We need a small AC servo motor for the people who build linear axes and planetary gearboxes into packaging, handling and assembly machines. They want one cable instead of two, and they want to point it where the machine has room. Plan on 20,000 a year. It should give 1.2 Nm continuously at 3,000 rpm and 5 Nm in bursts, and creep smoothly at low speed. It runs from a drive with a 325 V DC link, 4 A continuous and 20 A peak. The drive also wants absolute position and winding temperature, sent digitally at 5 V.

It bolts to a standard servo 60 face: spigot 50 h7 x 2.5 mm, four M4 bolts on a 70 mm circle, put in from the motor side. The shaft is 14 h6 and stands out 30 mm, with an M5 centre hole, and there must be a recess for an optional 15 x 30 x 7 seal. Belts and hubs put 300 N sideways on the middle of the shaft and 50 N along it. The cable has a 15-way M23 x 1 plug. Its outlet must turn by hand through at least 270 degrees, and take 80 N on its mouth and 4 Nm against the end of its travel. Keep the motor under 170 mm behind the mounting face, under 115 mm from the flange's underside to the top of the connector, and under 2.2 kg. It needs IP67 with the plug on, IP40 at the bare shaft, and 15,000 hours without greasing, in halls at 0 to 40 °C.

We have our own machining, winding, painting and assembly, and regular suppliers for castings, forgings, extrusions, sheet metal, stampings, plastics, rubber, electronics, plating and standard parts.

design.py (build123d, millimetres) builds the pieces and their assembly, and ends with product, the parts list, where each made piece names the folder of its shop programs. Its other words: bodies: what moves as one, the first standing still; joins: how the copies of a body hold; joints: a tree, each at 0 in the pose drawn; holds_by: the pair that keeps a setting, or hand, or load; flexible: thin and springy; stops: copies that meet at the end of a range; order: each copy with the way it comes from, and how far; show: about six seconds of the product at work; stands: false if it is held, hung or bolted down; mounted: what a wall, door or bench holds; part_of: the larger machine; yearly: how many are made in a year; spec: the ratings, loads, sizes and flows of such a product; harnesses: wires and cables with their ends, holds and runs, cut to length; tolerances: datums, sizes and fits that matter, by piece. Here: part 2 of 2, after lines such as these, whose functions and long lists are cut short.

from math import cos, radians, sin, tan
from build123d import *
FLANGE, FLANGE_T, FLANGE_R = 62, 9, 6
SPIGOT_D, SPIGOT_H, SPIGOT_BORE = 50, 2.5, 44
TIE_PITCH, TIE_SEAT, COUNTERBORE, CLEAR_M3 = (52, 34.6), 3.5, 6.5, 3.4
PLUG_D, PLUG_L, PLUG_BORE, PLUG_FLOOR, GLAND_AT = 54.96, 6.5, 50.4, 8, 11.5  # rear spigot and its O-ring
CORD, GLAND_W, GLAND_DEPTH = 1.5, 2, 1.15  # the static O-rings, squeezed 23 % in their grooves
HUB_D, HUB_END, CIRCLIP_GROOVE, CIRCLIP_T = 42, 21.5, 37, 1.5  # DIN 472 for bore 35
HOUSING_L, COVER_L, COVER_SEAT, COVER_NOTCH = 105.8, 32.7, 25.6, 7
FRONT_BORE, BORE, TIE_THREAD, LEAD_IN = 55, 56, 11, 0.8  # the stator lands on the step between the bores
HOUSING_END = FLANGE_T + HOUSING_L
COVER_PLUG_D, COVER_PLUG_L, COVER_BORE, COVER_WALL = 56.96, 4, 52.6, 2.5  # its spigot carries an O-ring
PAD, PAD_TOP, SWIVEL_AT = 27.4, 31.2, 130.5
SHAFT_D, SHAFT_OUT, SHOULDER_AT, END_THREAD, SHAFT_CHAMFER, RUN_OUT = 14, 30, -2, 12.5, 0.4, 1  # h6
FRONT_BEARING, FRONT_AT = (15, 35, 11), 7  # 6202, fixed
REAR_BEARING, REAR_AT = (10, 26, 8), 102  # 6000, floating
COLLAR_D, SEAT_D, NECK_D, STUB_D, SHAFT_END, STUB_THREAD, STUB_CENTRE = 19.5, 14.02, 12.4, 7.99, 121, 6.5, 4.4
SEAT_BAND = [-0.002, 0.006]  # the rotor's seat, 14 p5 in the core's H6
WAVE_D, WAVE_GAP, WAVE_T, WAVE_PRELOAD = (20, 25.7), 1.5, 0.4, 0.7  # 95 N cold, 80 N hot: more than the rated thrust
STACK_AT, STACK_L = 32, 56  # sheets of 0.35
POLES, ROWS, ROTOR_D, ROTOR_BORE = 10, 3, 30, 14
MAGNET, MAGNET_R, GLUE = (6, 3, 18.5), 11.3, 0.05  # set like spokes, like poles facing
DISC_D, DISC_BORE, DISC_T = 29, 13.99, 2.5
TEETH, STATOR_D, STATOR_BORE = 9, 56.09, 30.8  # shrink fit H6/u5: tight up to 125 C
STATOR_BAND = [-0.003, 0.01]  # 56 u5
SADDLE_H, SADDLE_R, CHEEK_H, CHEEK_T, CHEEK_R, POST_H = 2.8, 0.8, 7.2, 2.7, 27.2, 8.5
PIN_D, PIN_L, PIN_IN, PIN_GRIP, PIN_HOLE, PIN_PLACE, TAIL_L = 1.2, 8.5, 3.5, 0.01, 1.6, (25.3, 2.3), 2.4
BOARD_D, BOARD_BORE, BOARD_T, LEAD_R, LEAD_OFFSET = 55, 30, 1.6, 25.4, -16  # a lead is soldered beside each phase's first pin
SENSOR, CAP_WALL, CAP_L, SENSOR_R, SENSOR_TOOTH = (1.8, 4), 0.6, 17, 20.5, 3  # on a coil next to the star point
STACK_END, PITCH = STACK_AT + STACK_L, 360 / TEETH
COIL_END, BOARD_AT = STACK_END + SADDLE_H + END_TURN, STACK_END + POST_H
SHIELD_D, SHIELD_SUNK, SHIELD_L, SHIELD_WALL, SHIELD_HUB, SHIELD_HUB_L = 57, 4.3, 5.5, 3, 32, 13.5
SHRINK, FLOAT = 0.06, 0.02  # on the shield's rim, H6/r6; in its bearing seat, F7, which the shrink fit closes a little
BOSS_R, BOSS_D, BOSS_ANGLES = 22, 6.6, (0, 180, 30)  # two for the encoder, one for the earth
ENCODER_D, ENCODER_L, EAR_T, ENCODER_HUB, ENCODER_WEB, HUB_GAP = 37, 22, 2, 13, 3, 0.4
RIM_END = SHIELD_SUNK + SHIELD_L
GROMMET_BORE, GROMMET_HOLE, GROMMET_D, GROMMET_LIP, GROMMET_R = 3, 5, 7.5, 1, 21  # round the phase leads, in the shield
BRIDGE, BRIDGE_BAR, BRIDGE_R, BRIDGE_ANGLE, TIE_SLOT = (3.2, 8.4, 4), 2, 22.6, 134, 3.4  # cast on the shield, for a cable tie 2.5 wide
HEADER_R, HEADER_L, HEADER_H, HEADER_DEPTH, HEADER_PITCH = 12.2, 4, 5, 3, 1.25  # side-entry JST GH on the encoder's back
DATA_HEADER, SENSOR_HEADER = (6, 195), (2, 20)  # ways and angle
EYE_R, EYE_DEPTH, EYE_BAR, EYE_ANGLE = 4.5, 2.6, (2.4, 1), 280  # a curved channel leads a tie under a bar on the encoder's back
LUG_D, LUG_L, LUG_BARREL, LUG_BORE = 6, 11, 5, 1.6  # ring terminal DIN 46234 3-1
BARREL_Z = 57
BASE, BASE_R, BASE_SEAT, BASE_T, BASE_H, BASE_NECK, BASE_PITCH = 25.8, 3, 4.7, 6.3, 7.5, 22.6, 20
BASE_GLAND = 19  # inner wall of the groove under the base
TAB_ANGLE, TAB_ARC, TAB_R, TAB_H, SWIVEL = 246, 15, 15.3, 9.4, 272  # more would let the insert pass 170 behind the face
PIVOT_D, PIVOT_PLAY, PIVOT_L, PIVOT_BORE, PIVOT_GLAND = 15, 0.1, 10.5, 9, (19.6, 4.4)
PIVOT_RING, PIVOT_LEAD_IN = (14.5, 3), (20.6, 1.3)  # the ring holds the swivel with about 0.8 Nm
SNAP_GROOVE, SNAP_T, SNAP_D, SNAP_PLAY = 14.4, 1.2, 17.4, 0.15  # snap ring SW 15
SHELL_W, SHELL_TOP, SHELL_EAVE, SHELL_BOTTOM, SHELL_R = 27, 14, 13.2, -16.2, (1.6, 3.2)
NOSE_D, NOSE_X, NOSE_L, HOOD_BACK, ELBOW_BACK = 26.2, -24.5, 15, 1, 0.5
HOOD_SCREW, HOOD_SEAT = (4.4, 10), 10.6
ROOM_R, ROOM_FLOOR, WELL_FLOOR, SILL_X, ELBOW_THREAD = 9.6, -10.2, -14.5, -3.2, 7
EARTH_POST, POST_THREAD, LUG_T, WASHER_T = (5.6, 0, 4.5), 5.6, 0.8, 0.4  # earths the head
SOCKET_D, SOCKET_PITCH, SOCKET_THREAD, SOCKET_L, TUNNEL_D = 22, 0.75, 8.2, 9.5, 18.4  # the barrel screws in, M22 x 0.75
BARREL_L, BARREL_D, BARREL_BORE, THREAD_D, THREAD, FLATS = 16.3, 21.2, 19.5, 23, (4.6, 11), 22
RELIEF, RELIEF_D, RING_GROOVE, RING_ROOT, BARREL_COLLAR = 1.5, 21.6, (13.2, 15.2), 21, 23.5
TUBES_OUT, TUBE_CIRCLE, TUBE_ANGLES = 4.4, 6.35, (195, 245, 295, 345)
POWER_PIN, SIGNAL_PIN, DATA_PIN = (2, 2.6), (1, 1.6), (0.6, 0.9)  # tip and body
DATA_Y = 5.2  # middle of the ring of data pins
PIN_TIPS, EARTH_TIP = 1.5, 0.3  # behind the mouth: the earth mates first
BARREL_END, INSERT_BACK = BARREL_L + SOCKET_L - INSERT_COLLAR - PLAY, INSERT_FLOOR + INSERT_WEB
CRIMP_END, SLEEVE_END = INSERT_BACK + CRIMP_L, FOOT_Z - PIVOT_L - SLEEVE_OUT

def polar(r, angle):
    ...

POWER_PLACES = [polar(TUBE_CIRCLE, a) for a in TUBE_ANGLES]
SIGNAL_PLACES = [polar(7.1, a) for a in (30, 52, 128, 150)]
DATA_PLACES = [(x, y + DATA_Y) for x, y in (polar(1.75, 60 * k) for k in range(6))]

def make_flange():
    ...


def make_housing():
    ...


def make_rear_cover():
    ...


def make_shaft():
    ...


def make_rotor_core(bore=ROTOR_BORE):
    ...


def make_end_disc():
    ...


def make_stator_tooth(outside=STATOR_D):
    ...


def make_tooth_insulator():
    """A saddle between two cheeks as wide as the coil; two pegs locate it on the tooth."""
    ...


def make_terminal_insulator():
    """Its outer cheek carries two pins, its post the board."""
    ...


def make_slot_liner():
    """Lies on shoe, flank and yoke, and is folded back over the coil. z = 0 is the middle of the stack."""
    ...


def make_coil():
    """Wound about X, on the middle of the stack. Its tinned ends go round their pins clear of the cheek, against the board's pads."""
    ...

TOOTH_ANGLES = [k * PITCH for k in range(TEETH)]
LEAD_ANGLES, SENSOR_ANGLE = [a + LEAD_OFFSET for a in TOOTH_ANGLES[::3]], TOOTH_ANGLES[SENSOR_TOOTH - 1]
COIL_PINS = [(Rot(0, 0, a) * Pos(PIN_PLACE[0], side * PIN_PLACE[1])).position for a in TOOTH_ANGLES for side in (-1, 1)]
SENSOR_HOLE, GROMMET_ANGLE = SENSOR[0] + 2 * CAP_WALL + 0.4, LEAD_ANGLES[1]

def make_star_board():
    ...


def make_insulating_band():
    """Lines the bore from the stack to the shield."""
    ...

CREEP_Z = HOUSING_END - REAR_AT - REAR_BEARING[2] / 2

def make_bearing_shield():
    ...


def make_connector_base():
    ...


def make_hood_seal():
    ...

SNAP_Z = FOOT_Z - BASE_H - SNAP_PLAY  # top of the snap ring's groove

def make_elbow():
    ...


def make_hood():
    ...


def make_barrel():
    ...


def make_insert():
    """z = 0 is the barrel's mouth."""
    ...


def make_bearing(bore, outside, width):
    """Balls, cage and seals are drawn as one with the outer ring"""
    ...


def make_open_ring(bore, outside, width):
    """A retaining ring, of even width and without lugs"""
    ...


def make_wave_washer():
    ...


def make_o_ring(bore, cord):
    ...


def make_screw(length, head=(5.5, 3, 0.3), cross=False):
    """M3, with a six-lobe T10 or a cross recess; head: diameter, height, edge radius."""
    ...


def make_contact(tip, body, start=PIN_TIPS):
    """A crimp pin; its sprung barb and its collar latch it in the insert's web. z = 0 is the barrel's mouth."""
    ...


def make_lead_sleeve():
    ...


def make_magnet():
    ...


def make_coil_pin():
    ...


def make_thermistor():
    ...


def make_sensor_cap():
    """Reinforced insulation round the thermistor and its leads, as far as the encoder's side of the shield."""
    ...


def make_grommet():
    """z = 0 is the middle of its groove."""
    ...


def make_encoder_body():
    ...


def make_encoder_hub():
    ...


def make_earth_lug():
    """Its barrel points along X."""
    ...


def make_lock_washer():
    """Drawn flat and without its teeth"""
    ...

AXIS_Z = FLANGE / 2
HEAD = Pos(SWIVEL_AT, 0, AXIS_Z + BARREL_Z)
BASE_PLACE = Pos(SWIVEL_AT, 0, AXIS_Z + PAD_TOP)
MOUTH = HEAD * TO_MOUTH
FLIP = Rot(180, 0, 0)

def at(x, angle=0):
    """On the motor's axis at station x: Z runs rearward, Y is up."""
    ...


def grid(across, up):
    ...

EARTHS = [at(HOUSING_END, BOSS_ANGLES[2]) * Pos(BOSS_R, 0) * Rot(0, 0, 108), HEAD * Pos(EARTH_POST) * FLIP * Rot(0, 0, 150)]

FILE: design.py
SENSOR_PLACE = at(COIL_END, SENSOR_ANGLE) * Pos(SENSOR_R, 0)
GROMMET_PLACE = at(HOUSING_END - SHIELD_SUNK - SHIELD_WALL / 2, GROMMET_ANGLE) * Pos(GROMMET_R, 0)

if __name__ == "__main__":
    front_inner, front_outer = make_bearing(*FRONT_BEARING)
    rear_inner, rear_outer = make_bearing(*REAR_BEARING)
    tooth, insulator, terminal, coil = make_stator_tooth(), make_tooth_insulator(), make_terminal_insulator(), make_coil()
    liner, disc, magnet, pin = make_slot_liner(), make_end_disc(), make_magnet(), make_coil_pin()
    flange_screw, cover_screw, inner_screw = make_screw(12), make_screw(35), make_screw(8)
    base_screw, hood_screw = make_screw(10, (5.6, 2.4, 1), cross=True), make_screw(10, (5.6, 2.4, 0.8))
    power, signal, data = make_contact(*POWER_PIN), make_contact(*SIGNAL_PIN), make_contact(*DATA_PIN)
    middle = STACK_AT + STACK_L / 2
    assembly = Compound(children=[
        at(FLANGE_T) * make_housing(),  # Housing-1
        at(0) * make_flange(),  # Flange-1
        *[at(TIE_SEAT) * p * FLIP * flange_screw for p in grid(*TIE_PITCH)],  # Flange screw
        at(GLAND_AT) * make_o_ring(52.5, CORD),  # Flange O-ring-1
        at(FRONT_AT) * front_outer,  # Front bearing outer-1
        at(FRONT_AT) * front_inner,  # Front bearing inner-1
        at(FRONT_AT + FRONT_BEARING[2]) * make_open_ring(30.2, CIRCLIP_GROOVE, CIRCLIP_T),  # Circlip-1
        at(0) * make_shaft(),  # Shaft-1
        at(STACK_AT) * make_rotor_core(),  # Rotor core-1
        *[at(STACK_AT + (row + 0.5) * STACK_L / ROWS) * p * magnet for row in range(ROWS) for p in PolarLocations(MAGNET_R, POLES)],  # Magnet
        *[at(x) * disc for x in (STACK_AT - DISC_T, STACK_END)],  # End disc
        at(REAR_AT) * rear_outer,  # Rear bearing outer-1
        at(REAR_AT) * rear_inner,  # Rear bearing inner-1
        at(REAR_AT + REAR_BEARING[2] + (WAVE_GAP - WAVE_T) / 2) * make_wave_washer(),  # Wave washer-1
        *[at(STACK_AT, a) * tooth for a in TOOTH_ANGLES],  # Stator tooth
        *[at(STACK_AT, a) * FLIP * insulator for a in TOOTH_ANGLES],  # Tooth insulator
        *[at(STACK_END, a) * terminal for a in TOOTH_ANGLES],  # Terminal insulator
        *[at(middle, a) * side * liner for a in TOOTH_ANGLES for side in (FLIP, Pos())],  # Slot liner
        *[at(middle, a) * coil for a in TOOTH_ANGLES],  # Coil
        *[at(STACK_END + CHEEK_H - PIN_IN) * Pos(p) * pin for p in COIL_PINS],  # Coil pin
        SENSOR_PLACE * make_sensor_cap(),  # Sensor cap-1
        SENSOR_PLACE * Pos(0, 0, CAP_WALL) * make_thermistor(),  # Thermistor-1
        at(BOARD_AT) * make_star_board(),  # Star board-1
        at(STACK_END) * make_insulating_band(),  # Insulating band-1
        at(HOUSING_END) * FLIP * make_bearing_shield(),  # Bearing shield-1
        at(HOUSING_END - CREEP_Z) * make_o_ring(26, CORD),  # Bearing O-ring-1
        GROMMET_PLACE * make_grommet(),  # Grommet-1
        at(HOUSING_END) * make_encoder_body(),  # Encoder body-1
        at(HOUSING_END) * make_encoder_hub(),  # Encoder hub-1
        *[at(HOUSING_END + EAR_T, a) * Pos(BOSS_R, 0) * inner_screw for a in BOSS_ANGLES[:2]],  # Encoder screw
        at(SHAFT_END + ENCODER_WEB) * inner_screw,  # Encoder screw-3
        *[p * make_earth_lug() for p in EARTHS],  # Earth lug
        *[p * Pos(0, 0, LUG_T) * make_lock_washer() for p in EARTHS],  # Lock washer
        *[p * Pos(0, 0, LUG_T + WASHER_T) * make_screw(6) for p in EARTHS],  # Earth screw
        at(HOUSING_END - COVER_PLUG_L / 2) * make_o_ring(54.5, CORD),  # Cover O-ring-1
        at(HOUSING_END) * make_rear_cover(),  # Rear cover-1
        *[at(HOUSING_END + COVER_SEAT) * p * cover_screw for p in grid(*TIE_PITCH)],  # Cover screw
        BASE_PLACE * Pos(0, 0, GLAND_DEPTH / 2) * make_o_ring(BASE_GLAND, CORD),  # Base O-ring-1
        BASE_PLACE * make_connector_base(),  # Connector base-1
        *[BASE_PLACE * Pos(0, 0, BASE_SEAT) * p * Rot(0, 0, 90) * base_screw for p in grid(BASE_PITCH, BASE_PITCH)],  # Base screw
        BASE_PLACE * Pos(0, 0, BASE_H - PIVOT_GLAND[1] + PIVOT_RING[1] / 2 + 0.2) * make_o_ring(*PIVOT_RING),  # Swivel O-ring-1
        HEAD * make_elbow(),  # Elbow-1
        HEAD * Pos(0, 0, SNAP_Z - SNAP_T) * make_open_ring(SNAP_GROOVE, SNAP_D, SNAP_T),  # Snap ring-1
        HEAD * Pos(0, 0, SLEEVE_END) * make_lead_sleeve(),  # Lead sleeve-1
        HEAD * make_hood_seal(),  # Hood seal-1
        HEAD * make_hood(),  # Hood-1
        *[HEAD * Pos(HOOD_SCREW[0], side * HOOD_SCREW[1], HOOD_SEAT) * hood_screw for side in (-1, 1)],  # Hood screw
        MOUTH * make_barrel(),  # Barrel-1
        MOUTH * Pos(0, 0, sum(RING_GROOVE) / 2) * make_o_ring(RING_ROOT, CORD),  # Barrel O-ring-1
        MOUTH * make_insert(),  # Insert-1
        *[MOUTH * Pos(*p) * power for p in POWER_PLACES],  # Power contact
        MOUTH * make_contact(*POWER_PIN, EARTH_TIP),  # Earth contact-1
        *[MOUTH * Pos(*p) * signal for p in SIGNAL_PLACES],  # Signal contact
        *[MOUTH * Pos(*p) * data for p in DATA_PLACES],  # Data contact
    ])


def copies(name, count, first=1):
    return [f"{name}-{k}" for k in range(first, first + count)]


def made(name, material, finish, **more):
    return {name: {"folder": name.lower().replace(" ", "_"), "material": material, "finish": finish, **more}}


def thread(male, d, pitch, start, end):
    return {"male": male, "d": d, "pitch": pitch, "from": start, "to": end}


def screw(name, length, lock=", with locking patch"):
    return {"bought": f"{name} M3x{length}{lock}", "material": "steel", "finish": "zinc steel",
            "threads": [thread(True, 3, 0.5, [0, 0, 0], [0, 0, -length])]}


def fits(*rounds):
    """The bands of round faces, from (diameter, z, band on the size as drawn)."""
    return {"features": [{"at": [d / 2, 0, z], "size": band} for d, z, band in rounds]}


def put(names, way, travel):
    return {"put": [names] if isinstance(names, str) else names, "from": way, "travel": travel}


def point(place, *p):
    return list((place * Pos(*p)).position)


def heading(place, *v):
    return list((place * Pos(*v)).position - place.position)


def inside(*places):
    """Points in the motor, from (station, radius, angle)."""
    return [point(at(x, angle), r, 0, 0) for x, r, angle in places]


def round_axis(x, r, angle):
    """The place of a hold whose wires run round the motor's axis."""
    return {"at": point(at(x, angle), r, 0, 0), "along": heading(at(x, angle), 0, 1, 0)}


def up_the_swivel(lane, z):
    """Along one side of the sleeve, then toward the insert at height z."""
    return [point(HEAD, 0, lane, SLEEVE_END), point(HEAD, 0, lane, WELL_FLOOR), point(HEAD, SILL_X, 2 * lane, z)]


def earth_end(k):
    place, screw_name = EARTHS[k - 1], f"Earth screw-{k}"
    return {"on": screw_name, "after": screw_name, "drawn": f"Earth lug-{k}", "by": "ring M3",
            "at": point(place, LUG_L, 0, LUG_BORE / 2 + LUG_T), "out": heading(place, 1, 0, 0)}


def encoder_end(ways, angle):
    """The plug lies flat on the encoder's back, its latch toward the fitter."""
    place = at(ENCODER_BACK + HEADER_H / 2, angle)
    return {"on": "Encoder body-1", "by": f"JST GH {ways}", "at": point(place, HEADER_R, 0, 0), "out": heading(place, 0, 1, 0),
            "row": heading(place, -1, 0, 0)}


def contact_end(contact, middle, places, **words):
    """Loose crimp pins, latched in the insert after threading; the wires fan out to them from behind their middle."""
    return {"on": "Insert-1", "drawn": contact, "by": "M23 15", "at": point(MOUTH, 0, middle, CRIMP_END + FAN_L), "out": AFT,
            "pins": {pin: point(MOUTH, *place, CRIMP_END) for pin, place in places}, "fitted_in_place": True, **words}


def tooth_steps(k):
    """One tooth is insulated and wound on its own; the liners' flaps stand open until the coil is on."""
    return {"group": f"tooth {k}", "steps": [
        {"put": [f"Stator tooth-{k}"]}, put(copies("Slot liner", 2, 2 * k - 1), AFT, 75), put(f"Tooth insulator-{k}", FORE, 10),
        put(f"Terminal insulator-{k}", AFT, 10), put(copies("Coil pin", 2, 2 * k - 1), AFT, 8), {"put": [f"Coil-{k}"], "in_place": "wound"}]}


FORE, AFT, UP, DOWN = [-1, 0, 0], [1, 0, 0], [0, 0, 1], [0, 0, -1]
SILVER, PLATED = "#c9cacb paint", "satin chrome"
CONTACTS = [*copies("Power contact", 4), "Earth contact-1", *copies("Signal contact", 4), *copies("Data contact", 6)]
ENCODER = "bearingless inductive absolute encoder 37 mm with centring collar, two JST GH sockets and tie eye, 19 bit, 5 V, axial tolerance 0.4"

# Wiring. Without a brake, the signal contacts 1 to 4 and the power contact D stay unwired.
POWER_WIRE, POWER_D, STALL_AMPS = "AWG20 PTFE flex 600 V", 1.35, 3.8
FINE_WIRE = "AWG28 PTFE flex 600 V"  # insulated like the phases, which it meets in the swivel
PHASES = {"A": ("U", "black"), "B": ("V", "brown"), "C": ("W", "grey")}  # contact: net, colour
FEEDBACK = {"5": ("+5V", "red", 0.15), "6": ("0V", "blue", 0.15), "7": ("DATA+", "white", 0.03), "8": ("DATA-", "pink", 0.03),
            "9": ("CLOCK+", "violet", 0.03), "10": ("CLOCK-", "orange", 0.03)}  # contact: net, colour, amps; three twisted pairs
LOOP_R, FAN_L, LANE, BEAD_ANGLES = 22, 7, 2, {"U": 38, "W": 168}
POWER_LOOM, FEEDBACK_LOOM, SENSOR_PAIR = 3.8, 3, 1.6  # across
ENCODER_BACK, ON_BOARD, OVER_PINS = HOUSING_END + ENCODER_L, BOARD_AT + BOARD_T + POWER_D / 2, BOARD_AT + 7

# Power and feedback lie in slack loops on opposite sides of the encoder. The loops take the swivel's twist, let the contacts
# come out of the hood's nose, and let the cover be held 45 off.
POWER_HARNESS = {
    "name": "Power", "after": "Star board-1",
    "ends": {
        **{net: {"board": "Star board-1", "ref": f"J{k}"} for k, (net, _) in enumerate(PHASES.values(), 1)},
        "frame earth": earth_end(1),
        "hood earth": {**earth_end(2), "fitted_in_place": True},  # its pigtail joins the earth in the contact's crimp after threading
        "M23": contact_end("Earth contact-1", -TUBE_CIRCLE / 2, [("PE", (0, 0)), *zip(PHASES, POWER_PLACES[::-1])],
                           amps=30, mm2=1.5, keyed="2 mm pins fit only the power chambers"),
    },
    "holds": {
        **{f"bead {net}": {"by": "glue", "on": "Star board-1", **round_axis(ON_BOARD, GROMMET_R, angle)}  # neutral-cure silicone, all round the lead
           for net, angle in BEAD_ANGLES.items()},
        "grommet": {"by": "Grommet-1", "at": point(GROMMET_PLACE, 0, 0, 0), "along": AFT, "after": "@shield"},
        "tie": {"tie": "Bearing shield-1", "after": "Earth screw-1",  # ETFE, for 150 C
                **round_axis(HOUSING_END - SHIELD_SUNK + BRIDGE[2] + POWER_LOOM / 2, BRIDGE_R, BRIDGE_ANGLE)},
    },
    "runs": [
        ["U", 27, *inside((OVER_PINS, GROMMET_R, LEAD_ANGLES[0] + 8)), "bead U", 31, *inside((OVER_PINS - 1, 23.5, SENSOR_ANGLE)), "grommet"],
        ["V", 12, "grommet"],
        ["W", 28, *inside((OVER_PINS, GROMMET_R, LEAD_ANGLES[2] - 8)), "bead W", 30, *inside((ON_BOARD + 1, GROMMET_R, 125)), "grommet"],
        ["grommet", 16, "tie"],
        ["frame earth", 30, *inside((HOUSING_END + 3, LOOP_R, 85), (HOUSING_END + 5, GROMMET_R, 110)), "tie"],
        {"via": ["tie", 130, *inside((SWIVEL_AT - 7, LOOP_R, 172), (SWIVEL_AT - 1, LOOP_R, 205), (SWIVEL_AT + 4, LOOP_R, 180), (SWIVEL_AT, 21, 120)),
                 *up_the_swivel(-LANE, -6), "M23"], "cover": "white sleeve"},  # silicone-coated glass
        ["hood earth", 19, "M23"],
    ],
    "wires": [
        *[[net, f"{net}.1", f"M23.{pin}", f"{POWER_WIRE} {colour}", STALL_AMPS] for pin, (net, colour) in PHASES.items()],
        *[["PE", f"{lug}.1", "M23.PE", f"{POWER_WIRE} green-yellow"] for lug in ("frame earth", "hood earth")],
    ],
}
FEEDBACK_HARNESS = {
    "name": "Feedback", "after": "@swivel",
    "ends": {
        "encoder": encoder_end(*DATA_HEADER),
        "M23": contact_end("Data contact-1", DATA_Y, zip(FEEDBACK, DATA_PLACES),
                           amps=2, mm2=0.14, keyed="0.6 mm pins latch only in the data chambers"),
    },
    "holds": {"tie": {"tie": "Encoder body-1", **round_axis(ENCODER_BACK + FEEDBACK_LOOM / 2, HEADER_R, EYE_ANGLE)}},
    "runs": [
        {"via": ["encoder", 17, "tie"], "cover": "twisted"},
        {"via": ["tie", 120, *inside((ENCODER_BACK, LOOP_R, -35), (SWIVEL_AT - 5, LOOP_R, 0), (SWIVEL_AT - 3, 20.5, 55)),
                 *up_the_swivel(LANE, -2), "M23"], "cover": "braid"},
    ],
    "wires": [[net, f"encoder.{k}", f"M23.{pin}", f"{FINE_WIRE} {colour}", amps] for k, (pin, (net, colour, amps)) in enumerate(FEEDBACK.items(), 1)],
}
SENSOR_HARNESS = {
    "name": "Thermistor", "after": "Thermistor-1",
    "ends": {
        "sensor": {"on": "Thermistor-1", "by": "lead", "at": point(SENSOR_PLACE, 0, 0, CAP_WALL + SENSOR[1]), "out": AFT, "pitch": SENSOR_PAIR / 2},
        "encoder": {**encoder_end(*SENSOR_HEADER), "fitted_in_place": True, "after": "Encoder screw-1"},
    },
    "holds": {"tape": {"by": "tape", "on": "Encoder body-1", "after": "Encoder screw-1",  # polyimide, where the two loops rise clear of the encoder
                       "at": point(at(SWIVEL_AT), 0, (ENCODER_D + SENSOR_PAIR) / 2, 0), "along": AFT}},
    "runs": [{"via": ["sensor", 32, point(SENSOR_PLACE, 0, 0, CAP_L), "tape", 25, *inside((ENCODER_BACK + 3, 19, SENSOR_ANGLE)), "encoder"],
              "cover": "twisted"}],
    "wires": [[net, f"sensor.{k}", f"encoder.{k}", f"{FINE_WIRE} {colour}", 0.002] for k, net, colour in ((1, "T+", "red"), (2, "T-", "white"))],
}

product = {
    "name": "AC servo motor",
    "yearly": 20000,
    "part_of": "linear axis",
    "stands": False,
    "mounted": ["Flange-1"],
    "pieces": {
        **made("Housing", "aluminium 6063-T6", SILVER),
        **made("Flange", "aluminium A380", "aluminium"),
        **made("Rear cover", "aluminium A380", SILVER),
        **made("Bearing shield", "aluminium A380", "aluminium"),
        **made("Shaft", "steel C45", "steel"),
        **made("Rotor core", "electrical steel M270-35A", "steel"),
        **made("End disc", "aluminium 6061-T6", "aluminium"),
        **made("Stator tooth", "electrical steel M270-35A", "steel"),
        **made("Tooth insulator", "PA6-GF30 V0", "black plastic"),
        **made("Terminal insulator", "PA6-GF30 V0", "black plastic"),
        **made("Slot liner", "aramid paper", "white plastic"),
        **made("Coil", "copper winding", "copper"),
        **made("Star board", "FR4", "green plastic"),
        **made("Insulating band", "insulation winding", "white plastic"),
        **made("Connector base", "zinc", PLATED),
        **made("Elbow", "zinc", PLATED),
        **made("Hood", "zinc", PLATED, threads=[thread(False, SOCKET_D, SOCKET_PITCH, [NOSE_X, 0, 0], [NOSE_X + SOCKET_THREAD, 0, 0])]),
        **made("Hood seal", "rubber NBR", "black rubber"),
        **made("Barrel", "brass C360", "chrome", threads=[  # the rear thread is wetted with a locking sealant
            thread(True, THREAD_D, 1, [0, 0, THREAD[0]], [0, 0, THREAD[1]]),
            thread(True, SOCKET_D, SOCKET_PITCH, [0, 0, BARREL_L + RELIEF], [0, 0, BARREL_END])]),
        **made("Insert", "PA6 V0", "black plastic"),
        "Front bearing outer": {"bought": "BEARING 6202"},  # non-contact seals: 2RZ C4, the rear one 2RZ C3; greased for life
        "Front bearing inner": {"bought": "BEARING 6202"},
        "Rear bearing outer": {"bought": "BEARING 6000"},
        "Rear bearing inner": {"bought": "BEARING 6000"},
        "Circlip": {"bought": "retaining ring DIN 472 35 x 1.5", "material": "spring steel", "finish": "blackened steel", "flexible": True},
        "Snap ring": {"bought": "snap ring SW 15", "material": "spring steel", "finish": "blackened steel", "flexible": True},
        "Wave washer": {"bought": "wave washer 25.7 x 20 x 0.4, free height 2.2", "material": "spring steel", "finish": "steel", "flexible": True},
        "Flange O-ring": {"bought": "ORING 52.5x1.5", "material": "rubber FKM"},
        "Cover O-ring": {"bought": "ORING 54.5x1.5", "material": "rubber FKM"},
        "Bearing O-ring": {"bought": "ORING 26x1.5", "material": "rubber FKM"},
        "Base O-ring": {"bought": "ORING 19x1.5", "material": "rubber FKM"},
        "Swivel O-ring": {"bought": "O-ring 14.5 x 3, FKM 90 Shore A", "material": "rubber FKM", "finish": "black rubber"},
        "Barrel O-ring": {"bought": "ORING 21x1.5", "material": "rubber FKM"},
        "Magnet": {"bought": "block magnet NdFeB N45SH 18.5 x 6 x 3", "material": "magnet NdFeB", "finish": "nickel", "grams": 2.5},
        "Coil pin": {"bought": "knurled solder pin 1.2 x 8.5", "material": "brass", "finish": "tin"},  # drawn smooth
        "Thermistor": {"bought": "silicon PTC thermistor 1k with two PTFE leads", "material": "ceramic", "finish": "blue plastic", "grams": 0.1},
        "Sensor cap": {"bought": "three-ply polyester shrink cap 3 x 0.6 x 17, reinforced insulation 4 kV", "material": "polyester film",
                       "finish": "white plastic"},
        "Encoder body": {"bought": ENCODER, "material": "aluminium", "finish": "aluminium", "grams": 32},
        "Encoder hub": {"bought": ENCODER, "material": "steel", "finish": "steel", "grams": 8},
        "Grommet": {"bought": "silicone grommet, bore 3, for hole 5 in wall 3", "material": "silicone", "finish": "black rubber"},
        "Lead sleeve": {"bought": "silicone sleeve 8 x 0.7", "material": "silicone", "finish": "black rubber"},
        "Earth lug": {"bought": "ring terminal M3, DIN 46234 3-1", "material": "copper", "finish": "tin"},
        "Lock washer": {"bought": "serrated lock washer DIN 6798 A 3.2", "material": "spring steel", "finish": "zinc steel"},
        "Power contact": {"bought": "crimp pin contact 2 mm, 30 A, 0.35 to 1.5 mm2", "material": "brass", "finish": "silver"},
        "Earth contact": {"bought": "crimp pin contact 2 mm, earth, 0.35 to 1.5 mm2", "material": "brass", "finish": "silver"},
        "Signal contact": {"bought": "crimp pin contact 1 mm, 7 A", "material": "brass", "finish": "silver"},
        "Data contact": {"bought": "crimp pin contact 0.6 mm, 2 A, 0.03 to 0.14 mm2", "material": "brass", "finish": "silver"},
        "Flange screw": screw("six-lobe cap screw ISO 14579", 12),
        "Cover screw": screw("six-lobe cap screw ISO 14579", 35),
        "Encoder screw": screw("six-lobe cap screw ISO 14579", 8),
        "Earth screw": screw("six-lobe cap screw ISO 14579", 6, lock=""),
        "Base screw": screw("cross and slot pan head screw", 10),
        "Hood screw": screw("six-lobe pan head screw ISO 14583", 10),
    },
    "tolerances": {
        "Housing": fits((BORE, HOUSING_L / 2, "H6"), (SHIELD_D, HOUSING_L - RIM_END + SHIELD_L / 2, "H6")),
        "Bearing shield": fits((SHIELD_D + SHRINK, RIM_END - SHIELD_L / 2, "h6")),
        "Stator tooth": fits((STATOR_D, STACK_L / 2, STATOR_BAND)),
        "Shaft": fits((SHAFT_D, -SHAFT_OUT / 2, "h6"), (SEAT_D, STACK_AT + STACK_L / 2, SEAT_BAND)),
        "Flange": fits((SPIGOT_D, -SPIGOT_H / 2, "h7")),
    },
    "bodies": {
        "frame": ["Housing-1"],
        "rotor": ["Shaft-1", "Rotor core-1", *copies("Magnet", POLES * ROWS), *copies("End disc", 2), "Front bearing inner-1",
                  "Rear bearing inner-1", "Encoder hub-1", "Encoder screw-3"],
        "head": ["Elbow-1", "Snap ring-1", "Lead sleeve-1", "Hood seal-1", "Hood-1", *copies("Hood screw", 2), "Barrel-1", "Barrel O-ring-1",
                 "Insert-1", *CONTACTS, "Earth lug-2", "Lock washer-2", "Earth screw-2"],
    },
    "joins": [
        *[[c, "Shaft-1", "press"] for c in ("Rotor core-1", *copies("End disc", 2), "Front bearing inner-1", "Rear bearing inner-1")],
        *[[c, "Rotor core-1", "glue"] for c in (*copies("Magnet", POLES * ROWS), *copies("End disc", 2))],
        ["Bearing shield-1", "Housing-1", "press"],  # shrunk into the heated housing
        *[[c, "Housing-1", "glue"] for c in copies("Stator tooth", TEETH)],  # retaining compound, as the closed ring is shrunk in
        *[[f"Stator tooth-{k + 1}", f"Stator tooth-{(k + 1) % TEETH + 1}", "glue"] for k in range(TEETH)],  # epoxy in the vees
        *[[c, f"Stator tooth-{k // 2 + 1}", "glue"] for k, c in enumerate(copies("Slot liner", 2 * TEETH))],  # varnish
        *[[f"{cap}-{k}", f"{on}-{k}", "glue"] for cap in ("Tooth insulator", "Terminal insulator") for on in ("Stator tooth", "Coil")
          for k in range(1, TEETH + 1)],  # varnish
        *[[c, f"Terminal insulator-{k // 2 + 1}", "press"] for k, c in enumerate(copies("Coil pin", 2 * TEETH))],
        *[[c, "Star board-1", "solder"] for c in (*copies("Coil pin", 2 * TEETH), *copies("Coil", TEETH))],  # one joint takes pin, coil end and pad
        ["Thermistor-1", "Sensor cap-1", "press"],  # shrunk on
        ["Sensor cap-1", f"Coil-{SENSOR_TOOTH}", "glue"],
        ["Insulating band-1", "Housing-1", "glue"],
        ["Front bearing outer-1", "Flange-1", "press"],  # with retaining compound
        ["Lead sleeve-1", "Elbow-1", "press"],
        *[[c, "Insert-1", "snap"] for c in CONTACTS],  # each barb is a slit spring ring, drawn solid
    ],
    "joints": [
        {"name": "shaft", "type": "hinge", "on": "frame", "moves": "rotor", "at": [FRONT_AT, 0, AXIS_Z], "axis": AFT},
        {"name": "swivel", "type": "hinge", "on": "frame", "moves": "head", "at": point(BASE_PLACE, 0, 0, BASE_SEAT), "axis": UP,
         "range": [-SWIVEL / 2, SWIVEL / 2], "holds_by": ["Swivel O-ring-1", "Elbow-1"]},
    ],
    "stops": [{"joint": "swivel", "at": end, "between": ["Elbow-1", "Connector base-1"]} for end in (-SWIVEL / 2, SWIVEL / 2)],
    "harnesses": [POWER_HARNESS, FEEDBACK_HARNESS, SENSOR_HARNESS],
    "order": [
        *[tooth_steps(k + 1) for k in range(TEETH)],
        {"group": "sensor", "steps": [{"put": ["Sensor cap-1"]}, put("Thermistor-1", AFT, CAP_L)]},
        {"group": "stator", "steps": [  # the ring is closed on a mandrel; then the leads are soldered on, and all is varnished
            {"put": ["@tooth 1"]}, *[put(f"@tooth {k + 1}", [0, *polar(1, TOOTH_ANGLES[k])], 20) for k in range(1, TEETH)],
            put("@sensor", AFT, 10), put("Star board-1", AFT, 20)]},
        {"group": "rotor", "steps": [  # then magnetised, and balanced by drilling the discs
            {"put": ["Shaft-1"]}, put("End disc-1", AFT, 105), put("Rotor core-1", AFT, 105),
            *[put(copies("Magnet", POLES, row * POLES + 1), AFT, 70) for row in range(ROWS)], put("End disc-2", AFT, 40)]},
        {"group": "drive end", "steps": [
            {"put": ["Flange-1"]}, put("Flange O-ring-1", AFT, 15), put(["Front bearing outer-1", "Front bearing inner-1"], AFT, 20),
            put("Circlip-1", AFT, 10), put("@rotor", AFT, 60), put(["Rear bearing outer-1", "Rear bearing inner-1"], AFT, 25)]},
        {"group": "shield", "steps": [{"put": ["Bearing shield-1"]}, put("Bearing O-ring-1", FORE, 8), put("Grommet-1", AFT, 8)]},
        {"group": "swivel base", "steps": [
            {"put": ["Connector base-1"]}, put("Base O-ring-1", DOWN, 5), put(copies("Base screw", 4), UP, 15)]},
        {"group": "swivel", "steps": [  # the ring is rolled onto the pivot before the lead-in squeezes it
            {"put": ["Elbow-1"]}, put("Swivel O-ring-1", DOWN, 12), put("@swivel base", DOWN, 15), put("Snap ring-1", DOWN, 10),
            put("Lead sleeve-1", DOWN, 20), put("Hood seal-1", [-1, 0, 1], 20)]},
        # The shield slides down the stator's leads before these have contacts or plug. Phases and earth are tied before the encoder is on.
        {"put": ["Housing-1"]}, put("@stator", AFT, 105), put("Insulating band-1", AFT, 30), put("@shield", AFT, 20), put("Wave washer-1", FORE, 115),
        put("@drive end", FORE, 125), put(copies("Flange screw", 4), FORE, 20),
        put("Earth lug-1", AFT, 25), put("Lock washer-1", AFT, 25), put("Earth screw-1", AFT, 30),
        put(["Encoder body-1", "Encoder hub-1"], AFT, 15), put(copies("Encoder screw", 3), AFT, 30),

        # Cover and swivel are slipped over both looms, which then stand out of the open elbow. The power contacts are crimped, and all
        # contacts pass through the hood and latch in the insert ahead of its nose. The hood is earthed, and goes on as the slack is drawn back.
        {"group": "insert", "steps": [{"put": ["Insert-1"]}, put(CONTACTS, AFT, 25)]},
        {"group": "hood", "steps": [
            {"put": ["Hood-1"]}, put("@insert", FORE, 15), put("Barrel-1", FORE, 35), put("Barrel O-ring-1", FORE, 22),
            put("Earth lug-2", DOWN, 25), put("Lock washer-2", DOWN, 25), put("Earth screw-2", DOWN, 30)]},
        {"group": "cover", "steps": [  # the elbow is swung aside to drive the base's rear screws
            {"put": ["Rear cover-1"]}, put("Cover O-ring-1", FORE, 6), put("@swivel", UP, 12), put("@hood", [-0.2, 0, 1], 30),
            put(copies("Hood screw", 2), UP, 15)]},
        # With the cover held off, the encoder is plugged and its loom tied; the loops fold in beside it as the cover closes.
        put("@cover", AFT, 35), put(copies("Cover screw", 4), AFT, 45),
    ],
    "show": [
        {"move": {"swivel": 90}, "seconds": 1}, {"move": {"swivel": -90}, "seconds": 1.5}, {"move": {"swivel": 0}, "seconds": 0.8},
        {"move": {"shaft": 1080}, "seconds": 2}, {"move": {"shaft": 720}, "seconds": 1},
    ],
    "spec": {
        "size": [SHAFT_OUT + HOUSING_END + COVER_L, FLANGE, AXIS_Z + BARREL_Z + SHELL_TOP],
        "grams": 1785, "watts": 440,
        "volts": 325,  # the DC link of the drive, which feeds three phases and carries the fuse and overload trip
        "ip": 40,  # at the bare shaft; the plugged housing is sealed for IP67
        "mates": [["Flange-1", "servo 60"], ["Barrel-1", "M23x1"]],
        "loads": [{"joint": "shaft", "newton_metres": 5.6},  # peak torque
                  {"on": "Shaft-1", "newtons": 350, "way": DOWN, "at": [-SHAFT_OUT / 2, 0, AXIS_Z]},
                  {"on": "Shaft-1", "newtons": 65, "way": AFT, "at": [-SHAFT_OUT, 0, AXIS_Z]},
                  {"joint": "swivel", "newton_metres": 5},  # a hand on the hood, against the stop
                  {"on": "Barrel-1", "newtons": 100, "way": DOWN, "at": point(MOUTH, 0, 0, 0)}],
    },
}
